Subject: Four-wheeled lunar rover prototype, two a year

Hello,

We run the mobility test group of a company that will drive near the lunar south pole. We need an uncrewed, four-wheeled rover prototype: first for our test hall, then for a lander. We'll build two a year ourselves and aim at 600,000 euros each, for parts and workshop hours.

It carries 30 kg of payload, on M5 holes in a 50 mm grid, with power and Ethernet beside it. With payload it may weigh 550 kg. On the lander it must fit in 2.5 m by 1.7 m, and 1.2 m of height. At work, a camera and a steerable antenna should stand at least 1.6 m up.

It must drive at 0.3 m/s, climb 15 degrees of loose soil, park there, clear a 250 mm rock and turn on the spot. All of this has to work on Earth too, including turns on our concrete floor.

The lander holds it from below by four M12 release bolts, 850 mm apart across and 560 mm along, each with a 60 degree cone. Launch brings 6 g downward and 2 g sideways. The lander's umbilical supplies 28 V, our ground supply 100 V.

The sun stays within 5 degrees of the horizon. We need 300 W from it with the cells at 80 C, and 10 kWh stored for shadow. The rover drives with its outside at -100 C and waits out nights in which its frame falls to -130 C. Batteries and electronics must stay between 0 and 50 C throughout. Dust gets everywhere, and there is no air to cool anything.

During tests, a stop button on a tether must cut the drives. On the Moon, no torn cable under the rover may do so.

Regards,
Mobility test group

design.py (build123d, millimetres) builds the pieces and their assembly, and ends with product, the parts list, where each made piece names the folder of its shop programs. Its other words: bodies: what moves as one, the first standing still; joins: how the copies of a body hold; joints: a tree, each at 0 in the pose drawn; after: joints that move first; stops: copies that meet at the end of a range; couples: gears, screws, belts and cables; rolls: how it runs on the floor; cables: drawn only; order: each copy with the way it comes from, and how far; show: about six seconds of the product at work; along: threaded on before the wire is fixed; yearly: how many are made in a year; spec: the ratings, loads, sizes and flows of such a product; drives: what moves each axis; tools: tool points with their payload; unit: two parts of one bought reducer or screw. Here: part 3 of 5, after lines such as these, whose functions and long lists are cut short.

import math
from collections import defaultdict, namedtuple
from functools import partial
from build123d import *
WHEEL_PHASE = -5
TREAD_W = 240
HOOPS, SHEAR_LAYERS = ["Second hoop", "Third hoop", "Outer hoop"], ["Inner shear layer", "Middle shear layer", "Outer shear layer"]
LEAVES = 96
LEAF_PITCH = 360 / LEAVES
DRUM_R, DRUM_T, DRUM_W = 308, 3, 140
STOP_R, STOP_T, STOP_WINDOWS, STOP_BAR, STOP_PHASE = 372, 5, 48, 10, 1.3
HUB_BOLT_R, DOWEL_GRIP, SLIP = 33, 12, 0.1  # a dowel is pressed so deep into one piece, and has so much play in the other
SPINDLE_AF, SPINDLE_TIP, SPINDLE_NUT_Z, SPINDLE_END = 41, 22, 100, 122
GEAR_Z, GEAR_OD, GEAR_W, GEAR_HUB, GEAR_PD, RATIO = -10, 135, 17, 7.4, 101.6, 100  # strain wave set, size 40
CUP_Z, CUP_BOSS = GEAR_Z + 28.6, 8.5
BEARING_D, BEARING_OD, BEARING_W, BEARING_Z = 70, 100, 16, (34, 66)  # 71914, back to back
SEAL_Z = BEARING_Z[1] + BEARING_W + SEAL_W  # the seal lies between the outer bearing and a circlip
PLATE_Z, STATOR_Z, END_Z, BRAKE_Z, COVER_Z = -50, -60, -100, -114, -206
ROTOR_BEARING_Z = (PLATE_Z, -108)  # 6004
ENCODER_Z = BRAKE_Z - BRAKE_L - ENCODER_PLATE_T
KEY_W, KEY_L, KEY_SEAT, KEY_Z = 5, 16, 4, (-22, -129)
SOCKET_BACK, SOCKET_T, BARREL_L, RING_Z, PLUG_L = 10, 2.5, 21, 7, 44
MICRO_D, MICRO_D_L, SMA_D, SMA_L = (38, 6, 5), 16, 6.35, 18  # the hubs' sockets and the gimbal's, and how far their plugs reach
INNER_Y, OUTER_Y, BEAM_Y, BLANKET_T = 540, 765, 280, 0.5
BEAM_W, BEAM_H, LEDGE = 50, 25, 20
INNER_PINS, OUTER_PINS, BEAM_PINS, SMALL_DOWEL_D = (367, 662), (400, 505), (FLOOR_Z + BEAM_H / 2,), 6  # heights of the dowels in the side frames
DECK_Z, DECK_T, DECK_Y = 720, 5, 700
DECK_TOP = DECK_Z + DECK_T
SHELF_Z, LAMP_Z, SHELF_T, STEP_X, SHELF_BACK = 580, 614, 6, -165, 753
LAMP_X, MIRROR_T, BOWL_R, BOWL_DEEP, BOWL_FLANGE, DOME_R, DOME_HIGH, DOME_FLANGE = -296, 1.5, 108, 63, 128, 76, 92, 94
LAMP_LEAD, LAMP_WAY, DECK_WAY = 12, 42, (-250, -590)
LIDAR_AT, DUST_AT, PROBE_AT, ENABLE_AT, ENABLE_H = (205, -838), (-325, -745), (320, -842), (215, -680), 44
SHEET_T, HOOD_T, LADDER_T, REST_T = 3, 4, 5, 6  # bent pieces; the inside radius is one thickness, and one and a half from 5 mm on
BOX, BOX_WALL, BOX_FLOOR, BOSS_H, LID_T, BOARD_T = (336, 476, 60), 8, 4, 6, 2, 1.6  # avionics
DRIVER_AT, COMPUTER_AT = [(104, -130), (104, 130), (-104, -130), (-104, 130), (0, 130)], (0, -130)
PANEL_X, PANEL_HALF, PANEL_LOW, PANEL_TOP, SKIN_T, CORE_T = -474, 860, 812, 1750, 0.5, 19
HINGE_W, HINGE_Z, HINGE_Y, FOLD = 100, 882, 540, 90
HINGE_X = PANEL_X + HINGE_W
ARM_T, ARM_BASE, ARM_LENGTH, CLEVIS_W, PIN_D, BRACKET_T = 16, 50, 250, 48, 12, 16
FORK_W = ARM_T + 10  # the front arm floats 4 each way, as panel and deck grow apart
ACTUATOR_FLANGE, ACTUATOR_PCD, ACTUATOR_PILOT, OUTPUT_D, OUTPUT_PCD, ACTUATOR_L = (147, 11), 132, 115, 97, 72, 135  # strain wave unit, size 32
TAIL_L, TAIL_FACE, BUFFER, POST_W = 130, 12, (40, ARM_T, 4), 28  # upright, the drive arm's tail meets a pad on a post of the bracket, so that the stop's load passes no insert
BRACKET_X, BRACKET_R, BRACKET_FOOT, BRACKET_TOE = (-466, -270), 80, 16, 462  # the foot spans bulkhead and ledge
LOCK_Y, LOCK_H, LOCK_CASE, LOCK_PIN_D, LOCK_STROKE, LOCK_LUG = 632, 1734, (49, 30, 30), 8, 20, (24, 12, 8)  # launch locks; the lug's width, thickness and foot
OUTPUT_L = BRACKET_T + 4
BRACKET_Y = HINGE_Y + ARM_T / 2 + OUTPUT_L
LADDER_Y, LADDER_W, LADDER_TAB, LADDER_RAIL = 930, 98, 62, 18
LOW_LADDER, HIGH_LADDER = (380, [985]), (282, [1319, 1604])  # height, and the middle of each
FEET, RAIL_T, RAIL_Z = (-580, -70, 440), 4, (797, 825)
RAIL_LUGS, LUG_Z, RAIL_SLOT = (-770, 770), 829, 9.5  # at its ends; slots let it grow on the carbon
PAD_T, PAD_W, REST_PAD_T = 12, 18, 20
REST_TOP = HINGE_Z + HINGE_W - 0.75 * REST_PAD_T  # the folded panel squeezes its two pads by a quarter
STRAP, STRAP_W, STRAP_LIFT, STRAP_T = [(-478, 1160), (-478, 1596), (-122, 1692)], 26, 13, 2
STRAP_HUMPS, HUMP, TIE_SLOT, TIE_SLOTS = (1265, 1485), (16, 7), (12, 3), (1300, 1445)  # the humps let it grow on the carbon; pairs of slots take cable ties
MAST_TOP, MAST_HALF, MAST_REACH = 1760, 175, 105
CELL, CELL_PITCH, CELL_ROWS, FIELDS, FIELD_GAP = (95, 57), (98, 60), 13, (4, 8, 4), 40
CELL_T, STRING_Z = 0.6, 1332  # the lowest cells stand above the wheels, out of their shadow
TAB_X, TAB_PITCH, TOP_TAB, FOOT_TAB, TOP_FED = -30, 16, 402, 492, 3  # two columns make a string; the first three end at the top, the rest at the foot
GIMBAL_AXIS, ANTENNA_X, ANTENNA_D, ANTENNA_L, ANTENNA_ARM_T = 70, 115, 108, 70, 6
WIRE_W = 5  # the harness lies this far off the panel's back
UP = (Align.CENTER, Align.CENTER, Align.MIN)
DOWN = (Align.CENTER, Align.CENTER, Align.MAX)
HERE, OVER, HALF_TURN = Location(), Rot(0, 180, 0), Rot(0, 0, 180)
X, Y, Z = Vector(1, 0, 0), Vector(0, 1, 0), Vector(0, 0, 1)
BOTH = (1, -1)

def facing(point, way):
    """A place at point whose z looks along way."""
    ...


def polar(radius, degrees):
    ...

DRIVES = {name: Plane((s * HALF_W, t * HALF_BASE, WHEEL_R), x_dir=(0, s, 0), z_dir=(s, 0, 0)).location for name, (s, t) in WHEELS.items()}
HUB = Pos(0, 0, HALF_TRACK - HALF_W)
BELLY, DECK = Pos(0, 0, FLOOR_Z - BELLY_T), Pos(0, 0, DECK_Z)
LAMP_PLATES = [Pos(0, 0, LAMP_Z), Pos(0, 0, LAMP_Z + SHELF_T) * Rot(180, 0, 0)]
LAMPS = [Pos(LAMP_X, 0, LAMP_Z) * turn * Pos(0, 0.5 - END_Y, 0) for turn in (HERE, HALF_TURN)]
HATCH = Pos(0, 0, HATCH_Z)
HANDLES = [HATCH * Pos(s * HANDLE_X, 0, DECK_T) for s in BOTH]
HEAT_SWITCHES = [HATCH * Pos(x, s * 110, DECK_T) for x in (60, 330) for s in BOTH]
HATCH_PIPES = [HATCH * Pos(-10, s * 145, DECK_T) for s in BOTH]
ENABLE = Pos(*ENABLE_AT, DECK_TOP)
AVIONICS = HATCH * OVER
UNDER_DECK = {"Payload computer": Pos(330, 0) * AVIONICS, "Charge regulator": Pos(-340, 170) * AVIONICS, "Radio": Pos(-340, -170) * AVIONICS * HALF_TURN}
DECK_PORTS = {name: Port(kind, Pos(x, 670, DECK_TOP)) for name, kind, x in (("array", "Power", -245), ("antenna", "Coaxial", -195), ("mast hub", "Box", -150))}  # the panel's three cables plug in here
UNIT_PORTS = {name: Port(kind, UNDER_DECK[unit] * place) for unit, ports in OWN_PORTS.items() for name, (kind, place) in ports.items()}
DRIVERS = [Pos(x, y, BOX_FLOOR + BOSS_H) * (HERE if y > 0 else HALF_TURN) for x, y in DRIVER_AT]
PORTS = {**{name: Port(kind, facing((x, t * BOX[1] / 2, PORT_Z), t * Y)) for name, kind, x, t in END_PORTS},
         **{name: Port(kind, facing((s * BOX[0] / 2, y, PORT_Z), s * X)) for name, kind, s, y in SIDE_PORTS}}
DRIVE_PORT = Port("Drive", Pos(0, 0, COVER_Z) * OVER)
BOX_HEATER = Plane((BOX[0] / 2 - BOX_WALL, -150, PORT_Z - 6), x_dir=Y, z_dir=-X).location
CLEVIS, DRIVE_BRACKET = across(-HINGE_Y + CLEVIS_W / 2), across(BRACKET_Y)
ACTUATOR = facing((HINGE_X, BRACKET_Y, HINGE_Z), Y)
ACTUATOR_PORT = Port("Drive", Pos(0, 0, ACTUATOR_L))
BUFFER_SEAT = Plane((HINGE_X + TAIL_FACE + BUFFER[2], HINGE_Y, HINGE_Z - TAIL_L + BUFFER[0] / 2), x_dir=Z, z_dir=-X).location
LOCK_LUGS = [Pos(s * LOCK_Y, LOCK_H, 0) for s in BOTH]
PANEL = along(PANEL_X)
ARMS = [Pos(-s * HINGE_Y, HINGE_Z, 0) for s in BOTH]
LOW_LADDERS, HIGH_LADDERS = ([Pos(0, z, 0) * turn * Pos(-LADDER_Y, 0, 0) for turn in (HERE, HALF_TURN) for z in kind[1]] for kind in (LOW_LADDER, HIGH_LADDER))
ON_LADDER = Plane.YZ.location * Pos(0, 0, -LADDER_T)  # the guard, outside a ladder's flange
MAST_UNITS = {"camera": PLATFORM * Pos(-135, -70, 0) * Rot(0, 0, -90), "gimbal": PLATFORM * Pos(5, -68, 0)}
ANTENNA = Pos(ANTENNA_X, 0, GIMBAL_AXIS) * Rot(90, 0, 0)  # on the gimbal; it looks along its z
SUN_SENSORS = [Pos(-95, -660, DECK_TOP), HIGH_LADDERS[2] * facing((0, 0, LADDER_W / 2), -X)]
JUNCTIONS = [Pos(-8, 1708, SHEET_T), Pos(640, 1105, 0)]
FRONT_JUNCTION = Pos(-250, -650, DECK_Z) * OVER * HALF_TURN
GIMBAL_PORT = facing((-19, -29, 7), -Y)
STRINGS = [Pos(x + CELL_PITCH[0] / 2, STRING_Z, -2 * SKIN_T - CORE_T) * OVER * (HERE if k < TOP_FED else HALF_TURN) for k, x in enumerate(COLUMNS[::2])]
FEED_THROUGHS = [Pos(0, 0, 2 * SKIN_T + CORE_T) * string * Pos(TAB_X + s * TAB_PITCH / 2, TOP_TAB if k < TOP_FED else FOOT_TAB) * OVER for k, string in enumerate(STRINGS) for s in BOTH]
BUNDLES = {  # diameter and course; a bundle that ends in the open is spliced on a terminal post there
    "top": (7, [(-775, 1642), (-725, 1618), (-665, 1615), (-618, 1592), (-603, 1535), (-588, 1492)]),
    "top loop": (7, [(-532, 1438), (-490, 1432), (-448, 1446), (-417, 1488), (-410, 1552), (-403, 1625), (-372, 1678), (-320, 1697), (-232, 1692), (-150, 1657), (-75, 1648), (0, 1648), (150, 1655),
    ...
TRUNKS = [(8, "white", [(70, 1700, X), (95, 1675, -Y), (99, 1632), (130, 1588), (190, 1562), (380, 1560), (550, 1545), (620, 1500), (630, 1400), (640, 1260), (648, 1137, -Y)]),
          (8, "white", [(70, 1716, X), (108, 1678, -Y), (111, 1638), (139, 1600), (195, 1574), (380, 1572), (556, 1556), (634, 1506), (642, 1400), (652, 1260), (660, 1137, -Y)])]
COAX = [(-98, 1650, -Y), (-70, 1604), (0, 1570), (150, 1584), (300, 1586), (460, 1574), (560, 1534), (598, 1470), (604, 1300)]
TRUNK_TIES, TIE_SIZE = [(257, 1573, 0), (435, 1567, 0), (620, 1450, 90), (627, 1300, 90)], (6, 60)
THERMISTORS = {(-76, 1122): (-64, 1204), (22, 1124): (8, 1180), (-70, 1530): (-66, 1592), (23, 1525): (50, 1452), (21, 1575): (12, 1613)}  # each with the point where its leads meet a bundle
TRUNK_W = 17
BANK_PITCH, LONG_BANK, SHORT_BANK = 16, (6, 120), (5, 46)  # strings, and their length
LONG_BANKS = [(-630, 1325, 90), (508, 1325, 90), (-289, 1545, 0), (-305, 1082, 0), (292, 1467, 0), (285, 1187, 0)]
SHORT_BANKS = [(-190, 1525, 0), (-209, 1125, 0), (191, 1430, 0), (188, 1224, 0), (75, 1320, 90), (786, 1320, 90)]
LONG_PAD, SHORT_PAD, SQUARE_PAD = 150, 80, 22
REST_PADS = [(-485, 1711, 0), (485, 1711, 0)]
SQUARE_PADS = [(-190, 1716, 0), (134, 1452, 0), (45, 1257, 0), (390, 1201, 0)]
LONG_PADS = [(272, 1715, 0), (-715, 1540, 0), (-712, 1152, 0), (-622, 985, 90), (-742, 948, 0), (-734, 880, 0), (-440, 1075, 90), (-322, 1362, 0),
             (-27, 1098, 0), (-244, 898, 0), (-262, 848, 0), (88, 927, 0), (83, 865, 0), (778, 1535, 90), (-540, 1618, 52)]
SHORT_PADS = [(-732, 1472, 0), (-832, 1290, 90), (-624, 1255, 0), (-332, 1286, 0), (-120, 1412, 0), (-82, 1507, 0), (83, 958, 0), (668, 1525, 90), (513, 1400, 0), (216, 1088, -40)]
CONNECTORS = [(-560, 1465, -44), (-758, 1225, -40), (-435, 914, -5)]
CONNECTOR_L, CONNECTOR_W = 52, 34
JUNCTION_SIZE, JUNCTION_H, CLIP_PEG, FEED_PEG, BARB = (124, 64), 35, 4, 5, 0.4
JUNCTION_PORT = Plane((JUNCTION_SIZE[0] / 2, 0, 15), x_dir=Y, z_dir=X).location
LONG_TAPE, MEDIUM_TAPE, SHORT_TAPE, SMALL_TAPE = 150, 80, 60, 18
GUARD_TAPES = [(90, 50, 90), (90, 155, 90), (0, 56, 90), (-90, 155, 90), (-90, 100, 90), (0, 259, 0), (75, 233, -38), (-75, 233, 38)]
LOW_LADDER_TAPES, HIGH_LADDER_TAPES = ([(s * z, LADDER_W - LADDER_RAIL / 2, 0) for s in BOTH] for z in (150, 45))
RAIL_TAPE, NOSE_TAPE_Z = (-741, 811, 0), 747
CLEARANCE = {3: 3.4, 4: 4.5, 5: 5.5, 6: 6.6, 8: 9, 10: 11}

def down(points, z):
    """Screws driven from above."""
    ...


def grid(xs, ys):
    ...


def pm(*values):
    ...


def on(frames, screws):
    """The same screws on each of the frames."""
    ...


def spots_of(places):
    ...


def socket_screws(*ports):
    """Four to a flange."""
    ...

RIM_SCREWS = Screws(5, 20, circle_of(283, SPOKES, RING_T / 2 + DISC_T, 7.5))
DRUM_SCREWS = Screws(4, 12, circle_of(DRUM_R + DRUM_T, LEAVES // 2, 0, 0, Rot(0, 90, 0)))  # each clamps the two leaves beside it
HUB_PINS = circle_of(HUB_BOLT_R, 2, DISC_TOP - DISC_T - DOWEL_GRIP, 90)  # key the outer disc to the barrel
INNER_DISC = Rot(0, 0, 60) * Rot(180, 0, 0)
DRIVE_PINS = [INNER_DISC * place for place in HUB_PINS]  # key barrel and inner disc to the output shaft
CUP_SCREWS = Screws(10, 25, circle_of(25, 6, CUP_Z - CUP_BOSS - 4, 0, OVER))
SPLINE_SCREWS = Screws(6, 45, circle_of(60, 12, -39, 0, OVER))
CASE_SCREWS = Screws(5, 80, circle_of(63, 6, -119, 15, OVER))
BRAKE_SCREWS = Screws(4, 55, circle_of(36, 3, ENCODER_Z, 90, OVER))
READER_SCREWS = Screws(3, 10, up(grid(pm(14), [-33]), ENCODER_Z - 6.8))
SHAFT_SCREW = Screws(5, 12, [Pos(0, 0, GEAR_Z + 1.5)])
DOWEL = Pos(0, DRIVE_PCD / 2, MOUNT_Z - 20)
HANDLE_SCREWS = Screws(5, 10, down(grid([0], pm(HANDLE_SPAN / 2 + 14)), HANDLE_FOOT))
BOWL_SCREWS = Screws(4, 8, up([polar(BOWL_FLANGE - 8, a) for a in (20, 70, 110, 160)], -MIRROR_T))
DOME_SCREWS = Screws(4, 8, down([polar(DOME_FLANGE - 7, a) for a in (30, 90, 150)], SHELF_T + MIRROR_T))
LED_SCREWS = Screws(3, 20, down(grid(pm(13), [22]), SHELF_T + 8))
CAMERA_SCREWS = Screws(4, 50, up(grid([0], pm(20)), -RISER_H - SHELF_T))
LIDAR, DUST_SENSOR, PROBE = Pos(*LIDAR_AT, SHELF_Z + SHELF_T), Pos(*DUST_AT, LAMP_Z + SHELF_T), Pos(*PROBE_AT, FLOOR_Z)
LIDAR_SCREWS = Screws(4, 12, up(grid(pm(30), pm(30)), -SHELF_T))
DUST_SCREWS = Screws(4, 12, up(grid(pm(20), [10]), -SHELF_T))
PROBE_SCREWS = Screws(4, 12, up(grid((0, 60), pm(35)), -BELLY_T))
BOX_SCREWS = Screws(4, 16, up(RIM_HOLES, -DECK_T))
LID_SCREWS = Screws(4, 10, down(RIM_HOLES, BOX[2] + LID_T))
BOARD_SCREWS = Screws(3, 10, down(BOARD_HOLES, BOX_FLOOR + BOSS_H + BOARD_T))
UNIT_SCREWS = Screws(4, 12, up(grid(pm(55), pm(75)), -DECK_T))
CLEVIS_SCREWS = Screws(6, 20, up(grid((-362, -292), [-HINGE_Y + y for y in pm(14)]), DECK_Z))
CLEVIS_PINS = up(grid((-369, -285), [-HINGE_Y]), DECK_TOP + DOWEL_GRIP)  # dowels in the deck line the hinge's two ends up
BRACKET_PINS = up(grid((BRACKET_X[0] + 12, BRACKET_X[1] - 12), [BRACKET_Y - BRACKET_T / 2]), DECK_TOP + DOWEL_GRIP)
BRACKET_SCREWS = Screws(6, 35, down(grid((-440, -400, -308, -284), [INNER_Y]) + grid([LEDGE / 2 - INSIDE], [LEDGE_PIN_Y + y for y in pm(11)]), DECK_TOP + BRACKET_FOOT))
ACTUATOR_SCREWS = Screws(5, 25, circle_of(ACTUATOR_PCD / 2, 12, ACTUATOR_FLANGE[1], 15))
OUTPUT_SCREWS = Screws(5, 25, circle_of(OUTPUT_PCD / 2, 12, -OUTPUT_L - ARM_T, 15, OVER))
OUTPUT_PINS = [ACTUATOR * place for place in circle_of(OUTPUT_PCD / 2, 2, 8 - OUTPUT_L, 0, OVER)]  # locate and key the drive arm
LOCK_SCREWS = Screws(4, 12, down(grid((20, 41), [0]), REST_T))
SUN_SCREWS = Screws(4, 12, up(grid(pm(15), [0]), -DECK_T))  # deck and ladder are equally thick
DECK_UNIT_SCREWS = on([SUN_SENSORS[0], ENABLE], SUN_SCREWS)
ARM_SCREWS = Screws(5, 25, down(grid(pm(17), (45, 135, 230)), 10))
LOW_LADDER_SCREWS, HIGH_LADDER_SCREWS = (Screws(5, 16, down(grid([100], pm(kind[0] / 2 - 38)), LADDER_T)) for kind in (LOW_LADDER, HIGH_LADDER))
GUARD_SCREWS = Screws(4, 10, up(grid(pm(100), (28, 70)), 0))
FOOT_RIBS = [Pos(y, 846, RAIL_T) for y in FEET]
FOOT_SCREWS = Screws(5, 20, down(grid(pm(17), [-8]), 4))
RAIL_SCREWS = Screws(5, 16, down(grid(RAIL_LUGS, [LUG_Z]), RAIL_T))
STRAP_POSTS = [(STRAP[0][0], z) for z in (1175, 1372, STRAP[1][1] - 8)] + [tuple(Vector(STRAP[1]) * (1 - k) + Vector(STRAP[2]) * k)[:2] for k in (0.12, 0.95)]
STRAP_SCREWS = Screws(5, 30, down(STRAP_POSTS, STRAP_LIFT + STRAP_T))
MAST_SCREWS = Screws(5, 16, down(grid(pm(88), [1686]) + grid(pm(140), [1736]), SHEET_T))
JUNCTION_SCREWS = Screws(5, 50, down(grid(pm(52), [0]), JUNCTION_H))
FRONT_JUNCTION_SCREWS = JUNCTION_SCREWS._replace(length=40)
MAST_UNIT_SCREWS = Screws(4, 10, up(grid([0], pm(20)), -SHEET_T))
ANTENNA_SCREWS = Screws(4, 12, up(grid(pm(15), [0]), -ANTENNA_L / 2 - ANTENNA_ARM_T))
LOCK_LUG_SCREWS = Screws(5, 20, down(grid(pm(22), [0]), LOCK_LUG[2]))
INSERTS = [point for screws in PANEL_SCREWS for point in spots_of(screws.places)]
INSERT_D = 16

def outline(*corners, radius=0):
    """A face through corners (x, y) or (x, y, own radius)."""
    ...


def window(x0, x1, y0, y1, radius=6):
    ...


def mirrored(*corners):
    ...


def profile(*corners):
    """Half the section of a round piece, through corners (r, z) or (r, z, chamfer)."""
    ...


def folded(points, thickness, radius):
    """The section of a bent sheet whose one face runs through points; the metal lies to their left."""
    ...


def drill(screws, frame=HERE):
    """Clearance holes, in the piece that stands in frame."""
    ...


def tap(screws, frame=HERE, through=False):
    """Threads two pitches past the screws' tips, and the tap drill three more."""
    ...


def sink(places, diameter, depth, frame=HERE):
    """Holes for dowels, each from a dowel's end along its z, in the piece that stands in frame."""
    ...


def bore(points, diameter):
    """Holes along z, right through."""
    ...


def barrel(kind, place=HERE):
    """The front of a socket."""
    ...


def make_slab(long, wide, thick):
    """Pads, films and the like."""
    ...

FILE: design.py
def make_camera():
    with BuildPart() as camera:
        Box(68, 80, 72, align=UP)
        chamfer(camera.edges().filter_by(Axis.Y), 5)
        with Locations((0, 16, 72)):
            Box(40, 40, 5, align=UP)
        tap(CAMERA_SCREWS)
    return camera.part


def make_lens():
    with BuildPart() as lens:
        revolve(profile((0, 0), (10, 0), (10, 10), (13, 10), (13, 22), (10.5, 22), (9, 18), (0, 18)), axis=Axis.Z)
    return lens.part


def make_lidar():
    with BuildPart() as lidar:
        revolve(profile((0, 0), (56, 0), (56, 16), (50, 16), (50, 26), (54, 26), (54, 34, 2), (46, 34), (44, 50, 2), (0, 50)), axis=Axis.Z)
        tap(LIDAR_SCREWS)
    return lidar.part


def make_lidar_cap():
    with BuildPart() as cap:
        revolve(profile((0, 0), (24, 0), (24, 30, 6), (0, 30)), axis=Axis.Z)
        with PolarLocations(24, 14):
            Box(16, 3, 70, mode=Mode.SUBTRACT)
    return cap.part


def make_dust_sensor():
    with BuildPart() as sensor:
        revolve(profile((0, 0), (32, 0), (32, 56, 4), (18, 56), (18, 80), (52, 86), (52, 94, 2), (0, 94)), axis=Axis.Z)
        tap(DUST_SCREWS)
    return sensor.part


def make_probe():
    with BuildPart() as probe:
        extrude(window(-80, 80, -48, 48, 5), 92)
        with Locations((0, -48, 46)):
            with GridLocations(36, 0, 4, 1):
                Box(28, 4, 70, mode=Mode.SUBTRACT)
        tap(PROBE_SCREWS)
    return probe.part


def make_probe_plug():
    with BuildPart() as plug:
        extrude(window(-45, 45, -9, 9, 3), 14)
    return plug.part


def make_sun_sensor():
    with BuildPart() as sensor:
        extrude(window(-24, 24, -24, 24, 4), 22)
        with Locations((0, 0, 22)):
            Cone(16, 10, 12, align=UP)
        tap(SUN_SCREWS)
    return sensor.part


def make_hook_tape(length):
    with BuildPart() as tape:
        Box(length, 16 if length > SHORT_TAPE else 11, 1, align=UP)
    return tape.part


# ================================================================ panel hinge
def make_hinge_clevis():
    with BuildPart() as clevis:
        with BuildSketch():
            add(outline((-378, DECK_TOP), (-276, DECK_TOP), (-276, DECK_TOP + 22, 6), (HINGE_X + 16, HINGE_Z + 8), (HINGE_X - 18, HINGE_Z), (-378, DECK_TOP + 22, 6)))
            with Locations((HINGE_X, HINGE_Z)):
                Circle(18)
            add(outline((-364, DECK_TOP + 28), (-302, DECK_TOP + 28), (-369, HINGE_Z - 52), radius=7), mode=Mode.SUBTRACT)
        extrude(amount=CLEVIS_W)
        with Locations((HINGE_X, HINGE_Z, CLEVIS_W / 2)):
            Box(200, 72, FORK_W, mode=Mode.SUBTRACT)
        bore([(HINGE_X, HINGE_Z)], PIN_D)
        tap(CLEVIS_SCREWS, CLEVIS)
        sink(CLEVIS_PINS, SMALL_DOWEL_D, DOWEL_GRIP, CLEVIS)
    return clevis.part

def make_drive_bracket():
    """An angle in one piece: the web carries the actuator, and a post on the foot the buffer"""
    (left, right), sole, toe = BRACKET_X, DECK_TOP + BRACKET_FOOT, BRACKET_Y - BRACKET_TOE
    face, top, reach = BUFFER_SEAT.position.X, BUFFER_SEAT.position.Z + BUFFER[0] / 2 + 3, OUTPUT_L + ARM_T + 4
    flanks = [(HINGE_X + x, HINGE_Z + z) for x, z in (polar(BRACKET_R, 10), polar(BRACKET_R, 175))]
    with BuildPart() as bracket:
        with BuildSketch():
            add(outline((left, DECK_TOP), (right, DECK_TOP), (right, sole), *flanks, (left, sole)))
            with Locations((HINGE_X, HINGE_Z)):
                Circle(BRACKET_R)
        extrude(amount=BRACKET_T)
        extrude(Plane.XZ.offset(-DECK_TOP) * outline((left, 0), (right, 0), (right, reach + 2, 6), (left + LEDGE, toe, 6), (left, toe, 3)), BRACKET_FOOT, dir=Y)
        extrude(outline((face - 12, DECK_TOP), (face + POST_W + 12, DECK_TOP), (face + POST_W + 12, sole), (face + POST_W, sole, 11), (face + POST_W, top, 6), (face, top, 1), (face, sole, 11), (face - 12, sole)), reach, dir=Z)
        bore([(HINGE_X, HINGE_Z)], ACTUATOR_PILOT)
        drill(BRACKET_SCREWS, DRIVE_BRACKET)
        sink(BRACKET_PINS, SMALL_DOWEL_D, DOWEL_GRIP, DRIVE_BRACKET)
        tap(on([ACTUATOR], ACTUATOR_SCREWS), DRIVE_BRACKET, through=True)
    return bracket.part


def make_buffer():
    return make_slab(*BUFFER)


def make_lock_case():  # under a rest's flange
    long, wide, high = LOCK_CASE
    with BuildPart() as case:
        Box(long, wide, high, align=(Align.MIN, Align.CENTER, Align.MAX))
        with Locations(facing((long, 0, -high / 2), X)):
            Cylinder(LOCK_PIN_D / 2 + 0.03, long - 3, align=DOWN, mode=Mode.SUBTRACT)
        tap(LOCK_SCREWS)
    return case.part


def make_lock_pin():
    length = LOCK_CASE[0] - 3
    with BuildPart() as pin:
        revolve(profile((0, -length), (LOCK_PIN_D / 2, -length), (LOCK_PIN_D / 2, 0, 1.5), (0, 0)), axis=Axis.Z)
    return pin.part


def make_lock_lug():
    """On the folded panel it hangs beside a rest's flange, and the lock's pin goes through its slot"""
    (wide, thick, foot), eye = LOCK_LUG, HINGE_Z + HINGE_W - REST_TOP + REST_T + LOCK_CASE[2] / 2
    side = [(30, 0, 0), (30, foot, 1), (wide / 2, foot, 3), (wide / 2, eye + wide / 2, 8)]
    with BuildPart() as lug:
        with BuildSketch(Plane.XZ):
            add(outline(*side, *mirrored(*side)))
            with Locations((0, eye)):
                SlotOverall(LOCK_PIN_D + 5, LOCK_PIN_D + 0.6, mode=Mode.SUBTRACT)
        extrude(amount=thick / 2, both=True)
        drill(LOCK_LUG_SCREWS)
    return lug.part


def on_eye(radius, degrees):
    x, y = polar(radius, degrees)
    return x, HINGE_W + y


def hinge_arm(eye, lightening, *tail):
    """A foot on the panel's back, and a rib that ends in an eye on the hinge's axis."""
    with BuildSketch(Plane.YZ, mode=Mode.PRIVATE) as rib:
        add(outline((-2, 10), (ARM_LENGTH - 4, 10), (ARM_LENGTH - 4, 16, 6), *tail, (-2, 24, 8)))
        with Locations((0, HINGE_W)):
            Circle(eye)
        add(outline(*lightening, radius=7), mode=Mode.SUBTRACT)
    extrude(rib.sketch, ARM_T / 2, both=True)
    extrude(window(-ARM_BASE / 2, ARM_BASE / 2, -2, ARM_LENGTH - 4, 0), 10)
    drill(ARM_SCREWS)


def make_hinge_arm():
    with BuildPart() as arm:
        hinge_arm(18, [(22, 26), (165, 26), (22, 76)], on_eye(18, 65), (-18, HINGE_W))
        with Locations(facing((0, 0, HINGE_W), X)):
            Cylinder(7, ARM_T, mode=Mode.SUBTRACT)  # H7 for the bushes
    return arm.part


def make_drive_arm():
    eye, face = OUTPUT_D / 2, HINGE_W + TAIL_FACE
    with BuildPart() as arm:
        hinge_arm(eye, [(45, 26), (175, 26), (62, 88)], on_eye(eye, 60), on_eye(eye, 135), (-eye - 12, face, 20), (-TAIL_L, face, 2), (-TAIL_L, face - 16, 6), (-eye / 2, HINGE_W - eye, 30))
        drill(on([ACTUATOR], OUTPUT_SCREWS), PANEL * ARMS[1])
        sink(OUTPUT_PINS, SMALL_DOWEL_D, 24, PANEL * ARMS[1])
    return arm.part


def make_hinge_pin():
    r = PIN_D / 2 - 0.02
    with BuildPart() as pin:  # M10, with its relief; washer and nut seat on the shoulder
        revolve(profile((0, 6), (10, 6, 0.5), (10, 0), (r, 0), (r, -CLEVIS_W - 0.2, 0.3), (3.9, -CLEVIS_W - 0.2), (3.9, -CLEVIS_W - 3.2), (5, -CLEVIS_W - 3.2), (5, -CLEVIS_W - 15, 1), (0, -CLEVIS_W - 15)), axis=Axis.Z)
        with Locations(*[(x, 0, 0) for x in pm(13.5)]):
            Box(10, 20, 6, align=UP, mode=Mode.SUBTRACT)  # 17 across flats
    return pin.part


def make_bush():
    with BuildPart() as bush:
        revolve(profile((PIN_D / 2, -6), (7, -6, 0.3), (7, 0), (10, 0), (10, 1), (PIN_D / 2, 1)), axis=Axis.Z)
    return bush.part


def make_actuator_case():
    (flange, thick), pilot, bearing = ACTUATOR_FLANGE, ACTUATOR_PILOT / 2 - 0.02, OUTPUT_D / 2 + 3
    with BuildPart() as case:
        revolve(profile((bearing, -12), (pilot, -12, 0.5), (pilot, 0), (flange / 2, 0, 0.5), (flange / 2, thick, 0.5), (pilot, thick), (pilot, 55, 2), (50, 55), (50, ACTUATOR_L, 3), (0, ACTUATOR_L),
                        (0, 10), (bearing, 10)), axis=Axis.Z)
        barrel(*ACTUATOR_PORT)
        drill(ACTUATOR_SCREWS)
    return case.part


def make_actuator_output():
    r = OUTPUT_D / 2
    with BuildPart() as output:
        revolve(profile((18, -OUTPUT_L, 0.5), (r, -OUTPUT_L, 0.5), (r, -12), (r + 2.95, -12), (r + 2.95, 9.95), (18, 9.95)), axis=Axis.Z)
        tap(OUTPUT_SCREWS)
        sink(OUTPUT_PINS, SMALL_DOWEL_D + SLIP, 24, ACTUATOR)
    return output.part


# ================================================================ panel
def panel_sheet(thickness, feed, *holes):
    with BuildPart() as sheet:
        extrude(window(-PANEL_HALF, PANEL_HALF, PANEL_LOW, PANEL_TOP, 4), thickness)
        for points, diameter in ((spots_of(FEED_THROUGHS), feed), *holes):
            bore(points, diameter)
    return sheet.part


def make_back_skin():
    return panel_sheet(SKIN_T, FEED_PEG, (INSERTS, CLEARANCE[5]), (spots_of(CLIPS), CLIP_PEG), (spots_of(WIRE_POSTS), FEED_PEG))


def make_front_skin():
    return panel_sheet(SKIN_T, FEED_PEG + 1)


def make_honeycomb_core():
    return panel_sheet(CORE_T, FEED_PEG + 2, (INSERTS, INSERT_D + 0.2), (spots_of(CLIPS + WIRE_POSTS), FEED_PEG + 2))


def make_panel_insert():
    with BuildPart() as insert:
        revolve(profile((2.5, 0), (INSERT_D / 2, 0, 0.3), (INSERT_D / 2, CORE_T, 0.3), (2.5, CORE_T)), axis=Axis.Z)
    return insert.part


def make_cell_string(tab):
    """Up one column and down the next, with the corners of every cell cropped; both ends have a tab that is soldered on a feed-through's pin."""
    (wide, high), crop, side, end = CELL, 9, CELL_PITCH[0] / 2, CELL_PITCH[1] * CELL_ROWS / 2 + 8
    near, far = TAB_X - TAB_PITCH / 2, TAB_X + TAB_PITCH / 2
    strips = [(-side, -side, -end, tab), (side, side, -end, end), (-side, side, -end, -end), (-side, near, tab, tab), (far, side, end, end), (far, far, end, tab)]
    with BuildPart() as string:
        with BuildSketch():
            with GridLocations(*CELL_PITCH, 2, CELL_ROWS):
                corner = [(wide / 2 - crop, -high / 2), (wide / 2, crop - high / 2), (wide / 2, high / 2 - crop), (wide / 2 - crop, high / 2)]
                add(outline(*corner, *mirrored(*corner)))
            add([window(x0 - 3, x1 + 3, y0 - 3, y1 + 3, 0) for x0, x1, y0, y1 in strips])  # interconnects and bus strips
        extrude(amount=CELL_T)
        bore(grid((near, far), [tab]), 1)
    return string.part


def ladder(height, windows):
    """An angle along the panel's edge: a web with a tab at each end, and a windowed flange."""
    half = height / 2
    extrude(Plane.XZ * folded([(0, LADDER_W), (0, 0), (130, 0)], LADDER_T, 1.5 * LADDER_T), half, both=True)
    extrude(window(LADDER_Y - PANEL_HALF, 150, LADDER_TAB - half, half - LADDER_TAB), LADDER_T, mode=Mode.SUBTRACT)
    for low, high in windows:
        for s in BOTH:
            extrude(Plane.YZ * window(*sorted((s * low, s * high)), LADDER_RAIL, LADDER_W - LADDER_RAIL, 4), LADDER_T, mode=Mode.SUBTRACT)


def make_lower_ladder():
    with BuildPart() as part:
        ladder(LOW_LADDER[0], [(8, 82), (118, 166)])
        drill(LOW_LADDER_SCREWS)
        tap(on([ON_LADDER], GUARD_SCREWS), through=True)
    return part.part


def make_upper_ladder():
    with BuildPart() as part:
        ladder(HIGH_LADDER[0], [(8, 120)])
        drill(HIGH_LADDER_SCREWS)
        drill(on(SUN_SENSORS[1:], SUN_SCREWS), HIGH_LADDERS[2])
    return part.part


def make_lamp_guard():
    """Comes down ahead of the lamp when the panel is folded."""
    half, bar, crown, bow, rail = 117, 196, 268, 131, 18
    with BuildPart() as guard:
        with BuildSketch():
            with Locations((0, crown - bow)):
                Circle(bow)
            add(window(-half, half, bar, crown, 0), mode=Mode.INTERSECT)
            add(window(-half, half, 0, bar, 0))
            with BuildSketch(mode=Mode.SUBTRACT):
                with Locations((0, crown - bow)):
                    Circle(bow - rail)
                add(window(-half, half, bar, crown, 0), mode=Mode.INTERSECT)
                Rectangle(16, 2 * crown, mode=Mode.SUBTRACT)
            add([window(*sorted((8 * s, 82 * s)), rail, bar - rail, 4) for s in BOTH], mode=Mode.SUBTRACT)
        extrude(amount=LADDER_T)
        drill(GUARD_SCREWS)
    return guard.part


def make_foot_rail():
    low, high = RAIL_Z
    lugs = sorted([(y, 40, 26, 876) for y in FEET] + [(y, 18, 10, LUG_Z + 10) for y in RAIL_LUGS], reverse=True)
    tabs = [corner for y, root, tip, top in lugs for corner in ((y + root, high, 4), (y + tip, top, 4), (y - tip, top, 4), (y - root, high, 4))]
    with BuildPart() as rail:
        extrude(outline((-798, low), (798, low), (798, high), *tabs, (-798, high)), RAIL_T)
        drill(on(FOOT_RIBS[1:2], FOOT_SCREWS))
        with BuildSketch():
            with Locations(*spots_of(on(FOOT_RIBS[::2], FOOT_SCREWS).places + RAIL_SCREWS.places)):
                SlotOverall(RAIL_SLOT, CLEARANCE[5])
        extrude(amount=RAIL_T, mode=Mode.SUBTRACT)
    return rail.part


def make_foot_rib():
    with BuildPart() as rib:
        extrude(outline((-33, -24), (33, -24), (22, 26), (-22, 26), radius=4), 4)
        with BuildSketch():
            SlotOverall(48, 14, rotation=90)
        extrude(amount=16)
        drill(FOOT_SCREWS)
    return rib.part


def make_harness_strap():
    (x, low), knee, end = STRAP[0], Vector(STRAP[1]), Vector(STRAP[2])
    humps = [point for z in STRAP_HUMPS for point in ((z - HUMP[0], 0), (z, HUMP[1]), (z + HUMP[0], 0))]
    slots = [Pos(x, z) * Rot(0, 0, 90) for z in TIE_SLOTS] + [Pos(knee + (end - knee) * k) * Rot(0, 0, X.get_angle(end - knee)) for k in (0.22, 0.85)]
    with BuildPart() as strap:
        extrude(Plane.YZ * folded([(low - 9, 0), *humps, (end.Y + STRAP_W, 0)], STRAP_T, STRAP_T), PANEL_HALF, both=True)
        extrude(folded([(x + STRAP_W / 2, low), (knee.X + STRAP_W / 2, knee.Y - 10), (end.X + 3, end.Y - 13)], STRAP_W, 1), STRAP_LIFT, dir=Z, mode=Mode.INTERSECT)
        with BuildSketch():
            with Locations(*[place * Pos(0, y) for place in slots for y in pm(5)]):
                SlotOverall(*TIE_SLOT)
        extrude(amount=STRAP_T, mode=Mode.SUBTRACT)
        drill(STRAP_SCREWS, Pos(0, 0, STRAP_LIFT))
    return strap.part


def make_mast_bracket():
    side = [(100, 1670, 4), (MAST_HALF, 1730, 6), (MAST_HALF, MAST_TOP + 9)]
    with BuildPart() as bracket:
        extrude(Plane.YZ * folded([(1660, 0), (MAST_TOP, 0), (MAST_TOP, MAST_REACH)], SHEET_T, SHEET_T), MAST_HALF, both=True)
        extrude(outline(*side, *mirrored(*side)), MAST_REACH, mode=Mode.INTERSECT)
        drill(MAST_SCREWS)
        drill(on(JUNCTIONS[:1], JUNCTION_SCREWS))
        drill(on(MAST_UNITS.values(), MAST_UNIT_SCREWS))
    return bracket.part


def make_junction_box():
    with BuildPart() as box:
        with BuildSketch():
            RectangleRounded(*JUNCTION_SIZE, 5)
        extrude(amount=JUNCTION_H)
        with Locations((0, 0, JUNCTION_H)):
            Box(84, 50, 3, align=UP)
        with Locations(JUNCTION_PORT):
            Box(*MICRO_D, align=UP)
        drill(JUNCTION_SCREWS)
    return box.part


def make_hub_plug():
    with BuildPart() as plug:
        with BuildSketch():
            RectangleRounded(MICRO_D[0] + 6, MICRO_D[1] + 6, 2)
        extrude(amount=MICRO_D_L)
        Box(*MICRO_D, align=UP, mode=Mode.SUBTRACT)
    return plug.part


def make_gimbal_plug():
    with BuildPart() as plug:
        with BuildSketch(Plane.XY.offset(6)):
            RegularPolygon(4, 6, major_radius=False)
        extrude(amount=7)
        revolve(profile((0, 13), (3.6, 13), (3.6, SMA_L), (0, SMA_L)), axis=Axis.Z)
        Cylinder(SMA_D / 2, 12, align=UP, mode=Mode.SUBTRACT)
    return plug.part


def make_gimbal_base():
    with BuildPart() as base:
        revolve(profile((0, 0), (35, 0), (35, 14), (30, 14), (30, 30), (20, 30), (20, 16), (0, 16)), axis=Axis.Z)
        with Locations(GIMBAL_PORT):
            Cylinder(SMA_D / 2, 22)
        tap(MAST_UNIT_SCREWS)
    return base.part


def make_gimbal_head():
    """Turns in the base, and holds the elevation drive."""
    with BuildPart() as head:
        revolve(profile((0, 16), (19.95, 16), (19.95, 30.5), (30, 30.5), (30, 50), (0, 50)), axis=Axis.Z)
        with Locations(facing((0, 0, GIMBAL_AXIS), X)):
            Cylinder(36, 86)
            with Locations((0, 0, 43)):
                Cylinder(20, 20, align=DOWN, mode=Mode.SUBTRACT)
    return head.part


def make_gimbal_arm():
    """Turns in the head, and reaches round to the antenna's back."""
    back = ANTENNA_L / 2
    with BuildPart() as arm:
        with Locations(facing((23, 0, GIMBAL_AXIS), X)):
            Cylinder(19.95, 21, align=UP)
        with BuildSketch(Plane.XY.offset(GIMBAL_AXIS)):
            add(outline((43.5, -24), (52, -24), (52, back, 4), (ANTENNA_X + 25, back), (ANTENNA_X + 25, back + ANTENNA_ARM_T), (43.5, back + ANTENNA_ARM_T, 8)))
        extrude(amount=22, both=True)
        drill(on([ANTENNA], ANTENNA_SCREWS))
    return arm.part


def make_antenna():
    with BuildPart() as antenna:
        Cylinder(ANTENNA_D / 2, ANTENNA_L)
        fillet(antenna.edges().filter_by(GeomType.CIRCLE).sort_by(Axis.Z)[-1], 14)
        tap(ANTENNA_SCREWS)
    return antenna.part


def make_rest_pad():
    return make_slab(LONG_PAD, PAD_W, REST_PAD_T)


def make_long_pad():
    return make_slab(LONG_PAD, PAD_W, PAD_T)


def make_short_pad():
    return make_slab(SHORT_PAD, PAD_W, PAD_T)


def make_square_pad():
    return make_slab(SQUARE_PAD, SQUARE_PAD, PAD_T)


def make_diode_bank(strings, length):
    """Strings of axial diodes between two bus wires, each diode staked in a bead of silicone."""
    pitch = BANK_PITCH
    with BuildPart() as bank:
        with GridLocations(pitch, 0, strings, 1):
            Box(3, length, 2, align=UP)
        with GridLocations(0, length, 1, 2):
            Box(pitch * (strings - 1) + 3, 2, 2, align=UP)
        with GridLocations(pitch, 26, strings, length // 26):
            add(extrude(outline((-6, -10), (6, -10), (6, 10), (-6, 10), radius=4), 6, mode=Mode.PRIVATE))
    return bank.part


def barbed_peg(hole):
    """A slit peg that springs out behind the back skin."""
    r, under = hole / 2 - 0.1, -SKIN_T - 0.05
    revolve(profile((0, 0), (r, 0), (r, under), (hole / 2 + BARB, under), (r - 0.6, under - 3), (0, under - 3)), axis=Axis.Z)
    Box(4 * BARB, 2 * hole, 3 - under, align=DOWN, mode=Mode.SUBTRACT)


def make_harness_clip():
    with BuildPart() as clip:
        with BuildSketch(Plane.YZ):
            add(outline((-9, 0), (9, 0), (8, 11.5, 5), (-8, 11.5, 5)))
            with Locations((0, WIRE_W)):
                Circle(4, mode=Mode.SUBTRACT)
        extrude(amount=5, both=True)
        barbed_peg(CLIP_PEG)
    return clip.part


def make_terminal(pin=0):
    with BuildPart() as terminal:
        revolve(profile((0, 0), (5, 0), (5, 9, 1), (0, 9)), axis=Axis.Z)
        barbed_peg(FEED_PEG)
        if pin:
            Cylinder(0.5, pin, align=DOWN)  # stands out of a string's tab, to be soldered
    return terminal.part


def make_thermistor():
    with BuildPart() as bead:
        extrude(window(-12, 12, -6, 6, 5), 5)
        fillet(bead.edges().group_by(Axis.Z)[-1], 3)
    return bead.part


def make_trunk_tie():
    wide, long = TIE_SIZE
    with BuildPart() as tie:
        with BuildSketch(Plane.YZ):
            add(outline((-long / 2, 0), (long / 2, 0), (long / 2, TRUNK_W + 6, 6), (-long / 2, TRUNK_W + 6, 6)))
            add(window(2 - long / 2, long / 2 - 2, TRUNK_W - 4.5, TRUNK_W + 4.5, 4), mode=Mode.SUBTRACT)
        extrude(amount=wide / 2, both=True)
    return tie.part


def make_harness_connector():
    with BuildPart() as connector:
        extrude(outline((-26, -10), (-14, -17), (14, -17), (26, -10), (26, 10), (14, 17), (-14, 17), (-26, 10)), 11)
    return connector.part


# ================================================================ harness
def flat_on_panel(spots):
    return [Pos(x, y, 0) * Rot(0, 0, angle) for x, y, angle in spots]


def bank_size(bank):
    return BANK_PITCH * (bank[0] - 1) + 12, bank[1] + 2


TAKEN = [(place.inverse(), size) for spots, size in ((LONG_BANKS, bank_size(LONG_BANK)), (SHORT_BANKS, bank_size(SHORT_BANK)), (REST_PADS + LONG_PADS, (LONG_PAD, PAD_W)), (SHORT_PADS, (SHORT_PAD, PAD_W)),
                                                      (CONNECTORS, (CONNECTOR_L, CONNECTOR_W)), ([(*post, 0) for post in STRAP_POSTS], (10, 10)),
                                                      (SQUARE_PADS, (SQUARE_PAD, SQUARE_PAD)), (TRUNK_TIES, TIE_SIZE), ([(*spot, 0) for spot in THERMISTORS], (24, 12)),
                                                      ([(*spot, 0) for spot in spots_of(JUNCTIONS)], JUNCTION_SIZE)) for place in flat_on_panel(spots)]


def is_free(point, room):
    """Whether pads, diodes and plugs leave so much room round a point."""
    seen = [((frame * Pos(point)).position, size) for frame, size in TAKEN]
    return all(abs(p.X) > size[0] / 2 + room or abs(p.Y) > size[1] / 2 + room for p, size in seen)


def course(points):
    """Points (x, y, z) or (x, y, z, direction); where none is given, the cable runs from the point before toward the one after."""
    spots = [Vector(p[:3]) for p in points]
    return [(spot, p[3] if len(p) > 3 else (spots[min(k + 1, len(spots) - 1)] - spots[max(k - 1, 0)]).normalized()) for k, (spot, p) in enumerate(zip(spots, points))]


def over_panel(points, height):
    return [(p[0], p[1], height, *p[2:]) for p in points]


def gap_to(point, way):
    """How far a point lies from a cable's course."""
    ends = [spot for spot, _ in way]
    return min((a + (b - a) * min(1, max(0, (point - a).dot(b - a) / (b - a).dot(b - a))) - point).length for a, b in zip(ends, ends[1:]))


def laid_flat(spot, way):
    return Plane((spot.X, spot.Y, 0), x_dir=way, z_dir=Z).location


COURSES = {name: course(over_panel(points, WIRE_W)) for name, (_, points) in BUNDLES.items()}
CROSSINGS = [*COURSES.values(), *[course(over_panel(points, WIRE_W)) for points in (COAX, *[points for _, _, points in TRUNKS])]]
CLIPS = [laid_flat(spot, way) for own in COURSES.values() for spot, way in own[1:-1] if is_free(spot, 11) and all(gap_to(spot, other) > 18 for other in CROSSINGS if other is not own)]
WIRE_POSTS = [Pos(spot.X, spot.Y, 0) for own in COURSES.values() for spot in (own[0][0] - own[0][1] * 5, own[-1][0] + own[-1][1] * 5)
              if is_free(spot, 6) and all(gap_to(spot, other) > 10 for other in CROSSINGS if other is not own)]

# ================================================================ putting it together
PLACES, BODIES, JOINS = defaultdict(list), defaultdict(list), []


def xyz(vector):
    return [round(value, 4) + 0 for value in vector]


def turned(frame, way):
    return xyz((frame * Pos(way)).position - frame.position)


def join(these, those, how):
    """Each of these to the one other copy, or pair by pair."""
    JOINS.extend([a, b, how] for a, b in zip(these, those * len(these) if len(those) == 1 else those))


class Build:
    """A sub-assembly. It enters the copies that it is made of, and keeps the order in which they go in."""

    def __init__(self, name, frame=HERE, body="chassis"):
        self.name, self.frame, self.body, self.steps = name, frame, body, []

    def aside(self, name, frame=HERE, body=None):
        return Build(f"{self.name} {name}", self.frame * frame, body or self.body)

    def enter(self, piece, spots=HERE, body=None):
        spots = spots if isinstance(spots, list) else [spots]
        copies = [f"{piece}-{len(PLACES[piece]) + k + 1}" for k in range(len(spots))]
        PLACES[piece] += [self.frame * spot for spot in spots]
        BODIES[body or self.body] += copies
        return copies

    def step(self, copies, way=None, travel=0):
        """way is where they come from, or a word for what is wound or threaded in place."""
        how = {"in_place": way} if isinstance(way, str) else {"from": turned(self.frame, way), "travel": travel} if travel else {}
        self.steps.append({"put": list(copies), **how})
        return copies

    def put(self, piece, spots=HERE, way=None, travel=0, body=None):
        return self.step(self.enter(piece, spots, body), way, travel)

    def fit(self, build, way=None, travel=0):
        self.steps.append({"group": build.name, "steps": build.steps})
        self.step([f"@{build.name}"], way, travel)

    def each(self, piece, places, travel, body=None):
        """Copies that come in along their own z."""
        ways = defaultdict(list)
        for place in places:
            ways[tuple(turned(place, Z))].append(place)
        return [copy for way, alike in ways.items() for copy in self.put(piece, alike, Vector(way), travel, body)]

    def screw(self, screws, body=None):
        return self.each(f"Screw M{screws.size}x{screws.length}", screws.places, screws.length + 2, body)

    def bearing(self, size, spot, way, travel, turning):
        """Both rings go in together; gives the inner and the outer one."""
        inner, outer = self.enter(f"Bearing {size} inner ring", spot, turning), self.enter(f"Bearing {size} outer ring", spot, "chassis")
        self.step(inner + outer, way, travel)
        return inner, outer


def plug_in(build, piece, ports, sockets):
    """A plug latches, and a pull on its sleeve frees it; the latch isn't drawn"""
    for port, socket in zip(ports, sockets):
        join(build.each(piece, [port], 20), [socket], "press")


def mount_sockets(build, *ports):
    for kind, place in ports:
        build.each(f"{kind} socket", [place], SOCKET_BACK + 5)
    build.screw(socket_screws(*ports))


def couple(build, ports, frame=HERE):
    """Plugs that a threaded ring holds, with a ratchet against shaking loose."""
    for kind, place in ports:
        build.each(f"{kind} plug", [frame * place], BARREL_L)


def stick(build, piece, frame, spots, host):
    """Hook tape on the face z = 0 of frame."""
    join(build.each(piece, [frame * place for place in flat_on_panel(spots)], 10), host, "glue")


def build_wheel(name):
    wheel = Build(f"{name} wheel", DRIVES[name] * Rot(0, 0, WHEEL_PHASE) * HUB, f"{name} wheel")
    faces = [HERE, Rot(180, 0, 0)]
    ring = wheel.put("Spring ring")
    leaves = []
    for first in range(0, LEAVES, 12):
        leaves += wheel.put("Leaf spring", [Rot(0, 0, (k + 0.5) * LEAF_PITCH) for k in range(first, first + 12)], Vector(polar(1, (first + 6) * LEAF_PITCH)), 60)
    join(leaves, ring, "glue")
    rim = wheel.aside("rim")
    drum = rim.put("Rim drum")
    for z, way in ((DRUM_W / 2 - STOP_T, Z), (-DRUM_W / 2, -Z)):
        join(rim.put("Stop ring", Rot(0, 0, LEAF_PITCH / 2) * Pos(0, 0, z), way, 20), drum, "weld")
    wheel.fit(rim, -Z, 180)
    join(wheel.put("Drum shim", HERE, "poured"), drum, "glue")
    wheel.screw(DRUM_SCREWS)
    wheel.put("Wheel disc", faces[0], Z, 100)
    wheel.screw(RIM_SCREWS)
    hub = wheel.aside("hub")
    barrel = hub.put("Hub barrel")
    join(hub.each("Dowel 8x20", HUB_PINS, 15) + hub.each("Dowel 8x30", DRIVE_PINS, 15), barrel, "press")
    wheel.fit(hub, -Z, 160)
    wheel.put("Wheel disc", INNER_DISC, -Z, 100)
    wheel.screw(on(faces[1:], RIM_SCREWS))
    wheel.put("Hub spindle", HERE, Z, 70)
    wheel.put("Spindle nut", Pos(0, 0, SPINDLE_NUT_Z), Z, 25)
    hoops = wheel.put("Anchor hoop", HERE, Z, TREAD_W + 20)
    for first, row in enumerate(("Inner", "Outer")):  # each is threaded stud first through hoop and leaf, its collar and eyelet are swaged in their holes, and its nipple draws it taut
        for piece, face in zip((f"{row} spoke cable", f"{row} spoke cable, inboard"), faces):
            cables = wheel.put(piece, [Rot(0, 0, (k + 0.5) * LEAF_PITCH) * face for k in range(first, LEAVES, 2)], "threaded")
            join(cables, hoops, "crimp")
            join(cables, leaves[first::2], "crimp")
    for k, piece in enumerate(HOOPS, 1):  # a jig holds them round and 1.5 apart; their seams lie a quarter of a turn apart
        hoops += wheel.put(piece, Rot(0, 0, 90 * k), Z, TREAD_W + 20)
    for k, piece in enumerate(SHEAR_LAYERS):  # injected between the primed hoops, and round the cables' heads
        join(hoops[k:k + 2], wheel.put(piece, HERE, "poured"), "glue")
    join(wheel.put("Tread", Rot(0, 0, 45), "wound"), hoops[-1:], "glue")  # its seam is bonded too
    return wheel

def build_drive(name):
    drive, wheel, rotor = Build(f"{name} drive", DRIVES[name]), f"{name} wheel", f"{name} rotor"
    phase, gear = Rot(0, 0, WHEEL_PHASE), Pos(0, 0, GEAR_Z) * OVER
    housing = drive.put("Output housing")
    join(drive.put("Dowel 8x20", DOWEL, Z, 30), housing, "press")
    join(drive.put("Drive isolator", HERE, -Z, 30), housing, "glue")
    bearings = [drive.bearing(71914, Pos(0, 0, BEARING_Z[1]), Z, 40, wheel)]
    seal = drive.enter("Seal case", Pos(0, 0, SEAL_Z) * OVER)
    drive.step(seal + drive.enter("Shaft seal", Pos(0, 0, SEAL_Z) * OVER), Z, 25)
    join(seal, housing, "press")
    drive.put("Circlip", Pos(0, 0, SEAL_Z), Z, 15)
    output = drive.aside("output", phase, wheel)
    shaft = output.put("Output shaft")
    join(output.put("Labyrinth ring", HERE, -Z, 110), shaft, "glue")
    drive.fit(output, Z, 90)
    drive.put("Bearing spacer", Pos(0, 0, BEARING_Z[0] + BEARING_W), -Z, 90, wheel)
    bearings.append(drive.bearing(71914, Pos(0, 0, BEARING_Z[0]), -Z, 75, wheel))
    for inner, outer in bearings:  # the shafts' bearing seats are k5, and drawn at the nominal size
        join(inner, shaft, "press")
        join(outer, housing, "press")
    drive.put("Locknut", phase * Pos(0, 0, BEARING_Z[0] - 12), -Z, 60, wheel)
    drive.put("Flexspline", phase * gear, -Z, 45, wheel)
    drive.put("Clamp ring", phase * Pos(0, 0, CUP_Z - CUP_BOSS - 4), -Z, 45, wheel)
    drive.screw(on([phase], CUP_SCREWS), wheel)
    drive.put("Circular spline", gear, -Z, 25)

    spindle = drive.aside("rotor", body=rotor)
    motor_shaft = spindle.put("Motor shaft")
    join(spindle.put("Motor rotor", Pos(0, 0, STATOR_Z) * OVER, -Z, 130), motor_shaft, "glue")
    join(spindle.put("Key", [Pos(0, KEY_SEAT, z) for z in KEY_Z], Y, 45), motor_shaft, "press")
    front = drive.aside("gear input")
    gear_plate = front.put("Gear plate")
    inner, outer = front.bearing(6004, Pos(0, 0, ROTOR_BEARING_Z[0]), -Z, 20, rotor)
    join(inner, motor_shaft, "press")
    join(outer, gear_plate, "press")
    front.fit(spindle, -Z, 50)
    front.put("Wave generator", gear, Z, 35, rotor)
    front.put("End washer", Pos(0, 0, GEAR_Z), Z, 10, rotor)
    front.screw(SHAFT_SCREW, rotor)
    drive.fit(front, -Z, 35)
    drive.screw(SPLINE_SCREWS)

    motor = drive.aside("motor")
    motor_housing = motor.put("Motor housing")
    stator = motor.enter("Motor stator", Pos(0, 0, STATOR_Z) * OVER)
    motor.step(stator + motor.enter("Motor windings", Pos(0, 0, STATOR_Z) * OVER), -Z, 55)
    join(stator, motor_housing, "glue")
    drive.fit(motor, -Z, 140)
    inner, outer = drive.bearing(6004, Pos(0, 0, ROTOR_BEARING_Z[1]), -Z, 90, rotor)
    join(inner, motor_shaft, "press")
    drive.put("Wave washer", Pos(0, 0, ROTOR_BEARING_Z[1] - 1.5), -Z, 80)
    end = drive.aside("motor end")
    plate = end.put("End plate")
    join(end.put("Gear heater", Pos(0, 0, END_Z + 4), Z, 10), plate, "glue")
    drive.fit(end, -Z, 90)
    drive.step(drive.enter("Brake body", Pos(0, 0, BRAKE_Z) * OVER) + drive.enter("Brake disc", Pos(0, 0, BRAKE_Z) * OVER, rotor), -Z, 70)
    drive.put("Encoder plate", Pos(0, 0, ENCODER_Z), -Z, 30)
    drive.screw(BRAKE_SCREWS)
    encoder = Pos(0, 0, ENCODER_Z) * OVER
    drive.step(drive.enter("Encoder reader", encoder) + drive.enter("Encoder ring", encoder, rotor), -Z, 25)
    drive.screw(READER_SCREWS)
    drive.put("Set screw", encoder * facing((0, 11, 14), Y), Y, 70, rotor)
    drive.put("Drive cover", HERE, -Z, 75)
    drive.screw(CASE_SCREWS)
    mount_sockets(drive, DRIVE_PORT)  # the leads are drawn out through its hole and crimped, and coil up behind it
    return drive


def build_hatch():
    hatch = Build("hatch")
    plate = hatch.put("Hatch", HATCH)
    join(hatch.put("Hatch blanket", HATCH * Pos(0, 0, DECK_T), Z, 10), plate, "glue")
    join(hatch.put("Hatch heat pipe", HATCH_PIPES, Z, 15) + hatch.put("Heat switch", HEAT_SWITCHES, Z, 15), plate, "glue")  # with heat-conducting epoxy
    hatch.put("Handle", HANDLES, Z, 15)
    hatch.screw(on(HANDLES, HANDLE_SCREWS))
    box = Build("avionics", AVIONICS)
    case, level = box.put("Avionics box"), BOX_FLOOR + BOSS_H
    mount_sockets(box, *PORTS.values())
    join(box.each("Box heater", [BOX_HEATER], 10), case, "glue")
    join(box.put("Gap pad", [place * Pos(0, 22, -BOSS_H) for place in DRIVERS], Z, 60), case, "glue")  # under each bridge and its capacitors
    box.put("Power board", Pos(0, 0, level), Z, 60)
    box.put("Motor driver", DRIVERS, Z, 60)
    box.put("Flight computer", Pos(*COMPUTER_AT, level), Z, 60)
    box.screw(BOARD_SCREWS)
    box.put("Avionics lid", Pos(0, 0, BOX[2]), Z, 10)
    box.screw(LID_SCREWS)
    hatch.fit(box, -Z, 20)
    hatch.screw(on([AVIONICS], BOX_SCREWS))
    for piece, place in UNDER_DECK.items():
        hatch.put(piece, place, -Z, 80)
    hatch.screw(on(UNDER_DECK.values(), UNIT_SCREWS))
    couple(hatch, PORTS.values(), AVIONICS)  # with the hatch held over its opening, on the cables' service loops
    couple(hatch, UNIT_PORTS.values())
    return hatch


def build_deck():
    deck = Build("deck")
    plate = deck.put("Deck", DECK)
    join(deck.put("Deck grommet", Pos(*DECK_WAY, DECK_TOP), Z, 10), plate, "snap")
    join(deck.put("Roof blanket", Pos(0, 0, DECK_Z - BLANKET_T), -Z, 10), plate, "glue")
    join(deck.put("Hatch seal", Pos(0, 0, DECK_TOP), Z, 10), plate, "glue")
    mount_sockets(deck, *DECK_PORTS.values())
    hub = deck.put("Sensor hub", FRONT_JUNCTION, -Z, 80)
    deck.screw(on([FRONT_JUNCTION], FRONT_JUNCTION_SCREWS))
    plug_in(deck, "Hub plug", [FRONT_JUNCTION * JUNCTION_PORT], hub)
    deck.put("Sun sensor", SUN_SENSORS[0], Z, 20)
    enable = deck.put("Enable socket", ENABLE, Z, 20)
    deck.screw(DECK_UNIT_SCREWS)
    plug_in(deck, "Enable plug", [ENABLE * Pos(0, 0, ENABLE_H)], enable)
    pivot = deck.aside("front pivot")
    clevis = pivot.put("Hinge clevis", CLEVIS)
    join(pivot.each("Dowel 6x16", CLEVIS_PINS, 15), clevis, "press")
    deck.fit(pivot, Z, 20)
    deck.screw(CLEVIS_SCREWS)
    return deck


def build_hinge_drive():
    drive = Build("hinge drive")
    bracket = drive.put("Drive bracket", DRIVE_BRACKET)
    join(drive.each("Dowel 6x16", BRACKET_PINS, 15), bracket, "press")
    join(drive.put("Buffer", BUFFER_SEAT, -X, 20), bracket, "glue")
    drive.step(drive.enter("Hinge actuator case", ACTUATOR) + drive.enter("Hinge actuator output", ACTUATOR, "panel"), Y, 30)
    drive.screw(on([ACTUATOR], ACTUATOR_SCREWS))
    return drive


def build_panel():
    panel = Build("panel", PANEL, "panel")
    front = panel.put("Front skin", Pos(0, 0, -2 * SKIN_T - CORE_T))
    core = panel.put("Honeycomb core", Pos(0, 0, -SKIN_T - CORE_T), Z, 10)
    inserts = panel.put("Panel insert", down(INSERTS, -SKIN_T - CORE_T), Z, 25)
    back = panel.put("Back skin", Pos(0, 0, -SKIN_T), Z, 10)
    join(front + back + inserts, core, "glue")
    join(panel.put("Feed-through", FEED_THROUGHS, Z, 35), back, "snap")
    join(panel.put("Cell string", STRINGS[:TOP_FED], -Z, 10) + panel.put("Cell string, long tabs", STRINGS[TOP_FED:], -Z, 10), front, "glue")
    for piece, spots in (("Long diode bank", flat_on_panel(LONG_BANKS)), ("Short diode bank", flat_on_panel(SHORT_BANKS)), ("Long pad", flat_on_panel(LONG_PADS)), ("Short pad", flat_on_panel(SHORT_PADS)),
                         ("Rest pad", flat_on_panel(REST_PADS)), ("Square pad", flat_on_panel(SQUARE_PADS)), ("Harness connector", flat_on_panel(CONNECTORS)),
                         ("Trunk tie", flat_on_panel(TRUNK_TIES)), ("Thermistor", down(THERMISTORS, 0))):
        join(panel.put(piece, spots, Z, 20), back, "glue")
    join(panel.put("Harness clip", CLIPS, Z, 20) + panel.put("Terminal post", WIRE_POSTS, Z, 20), back, "snap")
    panel.put("Lock lug", LOCK_LUGS, Z, 20)
    panel.screw(on(LOCK_LUGS, LOCK_LUG_SCREWS))
    stick(panel, "Short hook tape", Pos(0, 0, RAIL_T), [RAIL_TAPE], panel.put("Foot rail", HERE, Z, 20))
    panel.screw(RAIL_SCREWS)
    panel.put("Foot rib", FOOT_RIBS, Z, 20)
    panel.screw(on(FOOT_RIBS, FOOT_SCREWS))
    arm = panel.put("Hinge arm", ARMS[0], Z, 20)
    join(panel.each("Hinge bush", [ARMS[0] * facing((s * ARM_T / 2, 0, HINGE_W), s * X) for s in BOTH], 12), arm, "press")
    panel.put("Drive arm", ARMS[1], Z, 20)
    panel.screw(on(ARMS, ARM_SCREWS))
    ladders = panel.put("Lower ladder", LOW_LADDERS, Z, 20)
    panel.screw(on(LOW_LADDERS, LOW_LADDER_SCREWS))
    ladders += panel.put("Upper ladder", HIGH_LADDERS, Z, 20)
    panel.screw(on(HIGH_LADDERS, HIGH_LADDER_SCREWS))
    for place, way in zip(LOW_LADDERS, (-X, X)):
        stick(panel, "Small hook tape", place * ON_LADDER * OVER, GUARD_TAPES, panel.put("Lamp guard", place * ON_LADDER, way, 20))
        panel.screw(on([place * ON_LADDER], GUARD_SCREWS))
    for place, host in zip(LOW_LADDERS + HIGH_LADDERS, ladders):
        stick(panel, "Small hook tape", place * Plane.YZ.location * OVER, LOW_LADDER_TAPES if host.startswith("Lower") else HIGH_LADDER_TAPES, [host])
    panel.put("Sun sensor", SUN_SENSORS[1], X, 20)
    panel.screw(on(SUN_SENSORS[1:], SUN_SCREWS))
    mast = panel.aside("mast head")
    mast.put("Mast bracket")
    fit_camera(mast, MAST_UNITS["camera"], Y)
    gimbal = MAST_UNITS["gimbal"]
    mast.step(mast.enter("Gimbal base", gimbal) + mast.enter("Gimbal head", gimbal, "gimbal head") + mast.enter("Gimbal arm", gimbal, "antenna"), Y, 20)
    mast.screw(on(MAST_UNITS.values(), MAST_UNIT_SCREWS))
    mast.each("Gimbal plug", [gimbal * GIMBAL_PORT], 10)
    mast.put("Antenna", gimbal * ANTENNA, Z, 40, "antenna")
    mast.screw(on([gimbal * ANTENNA], ANTENNA_SCREWS), "antenna")
    panel.fit(mast, Z, 30)
    panel.screw(MAST_SCREWS)
    boxes = panel.put("Sensor hub", JUNCTIONS[0], Z, 120) + panel.put("Junction box", JUNCTIONS[1], Z, 120)
    panel.screw(on(JUNCTIONS, JUNCTION_SCREWS))
    plug_in(panel, "Hub plug", [place * JUNCTION_PORT for place in JUNCTIONS], boxes)
    panel.put("Short spacer", down(STRAP_POSTS, 0), Z, 20)
    strap = panel.put("Harness strap", Pos(0, 0, STRAP_LIFT), Z, 20)
    panel.screw(STRAP_SCREWS)
    start, end = map(Vector, STRAP_POSTS[-2:])
    stick(panel, "Long hook tape", Pos((start + end) / 2 + Z * (STRAP_LIFT + STRAP_T)), [(0, 0, X.get_angle(end - start))], strap)
    return panel


def fit_camera(build, place, way):
    build.step(build.enter("Camera", place) + build.enter("Camera lens", place * facing((0, -40, 36), -Y)), way, 20)


def build_lamp(end):
    lamp, frame = Build(("front lamp", "rear lamp")[end]), LAMPS[end]
    plate = lamp.put("Lamp plate", LAMP_PLATES[end])
    join(lamp.put("Lamp plate grommet", frame * Pos(0, LAMP_WAY, SHELF_T), Z, 10), plate, "snap")
    lamp.put("Upper LED module", frame * Pos(0, 0, SHELF_T), Z, 20)
    lamp.put("Lower LED module", frame * OVER, -Z, 20)
    lamp.screw(on([frame], LED_SCREWS))
    dome = lamp.put("Upper reflector", frame * Pos(0, 0, SHELF_T), Z, 30)
    lamp.screw(on([frame], DOME_SCREWS))
    join(lamp.each("Reflector grommet", [frame * facing((0, DOME_R + MIRROR_T, SHELF_T + LAMP_LEAD), Y)], 8), dome, "snap")
    lamp.put("Lower reflector", frame * OVER, -Z, 30)
    lamp.screw(on([frame], BOWL_SCREWS))
    if end == 0:
        lamp.put("Dust sensor", DUST_SENSOR, Z, 100)
        lamp.screw(on([DUST_SENSOR], DUST_SCREWS))
    return lamp
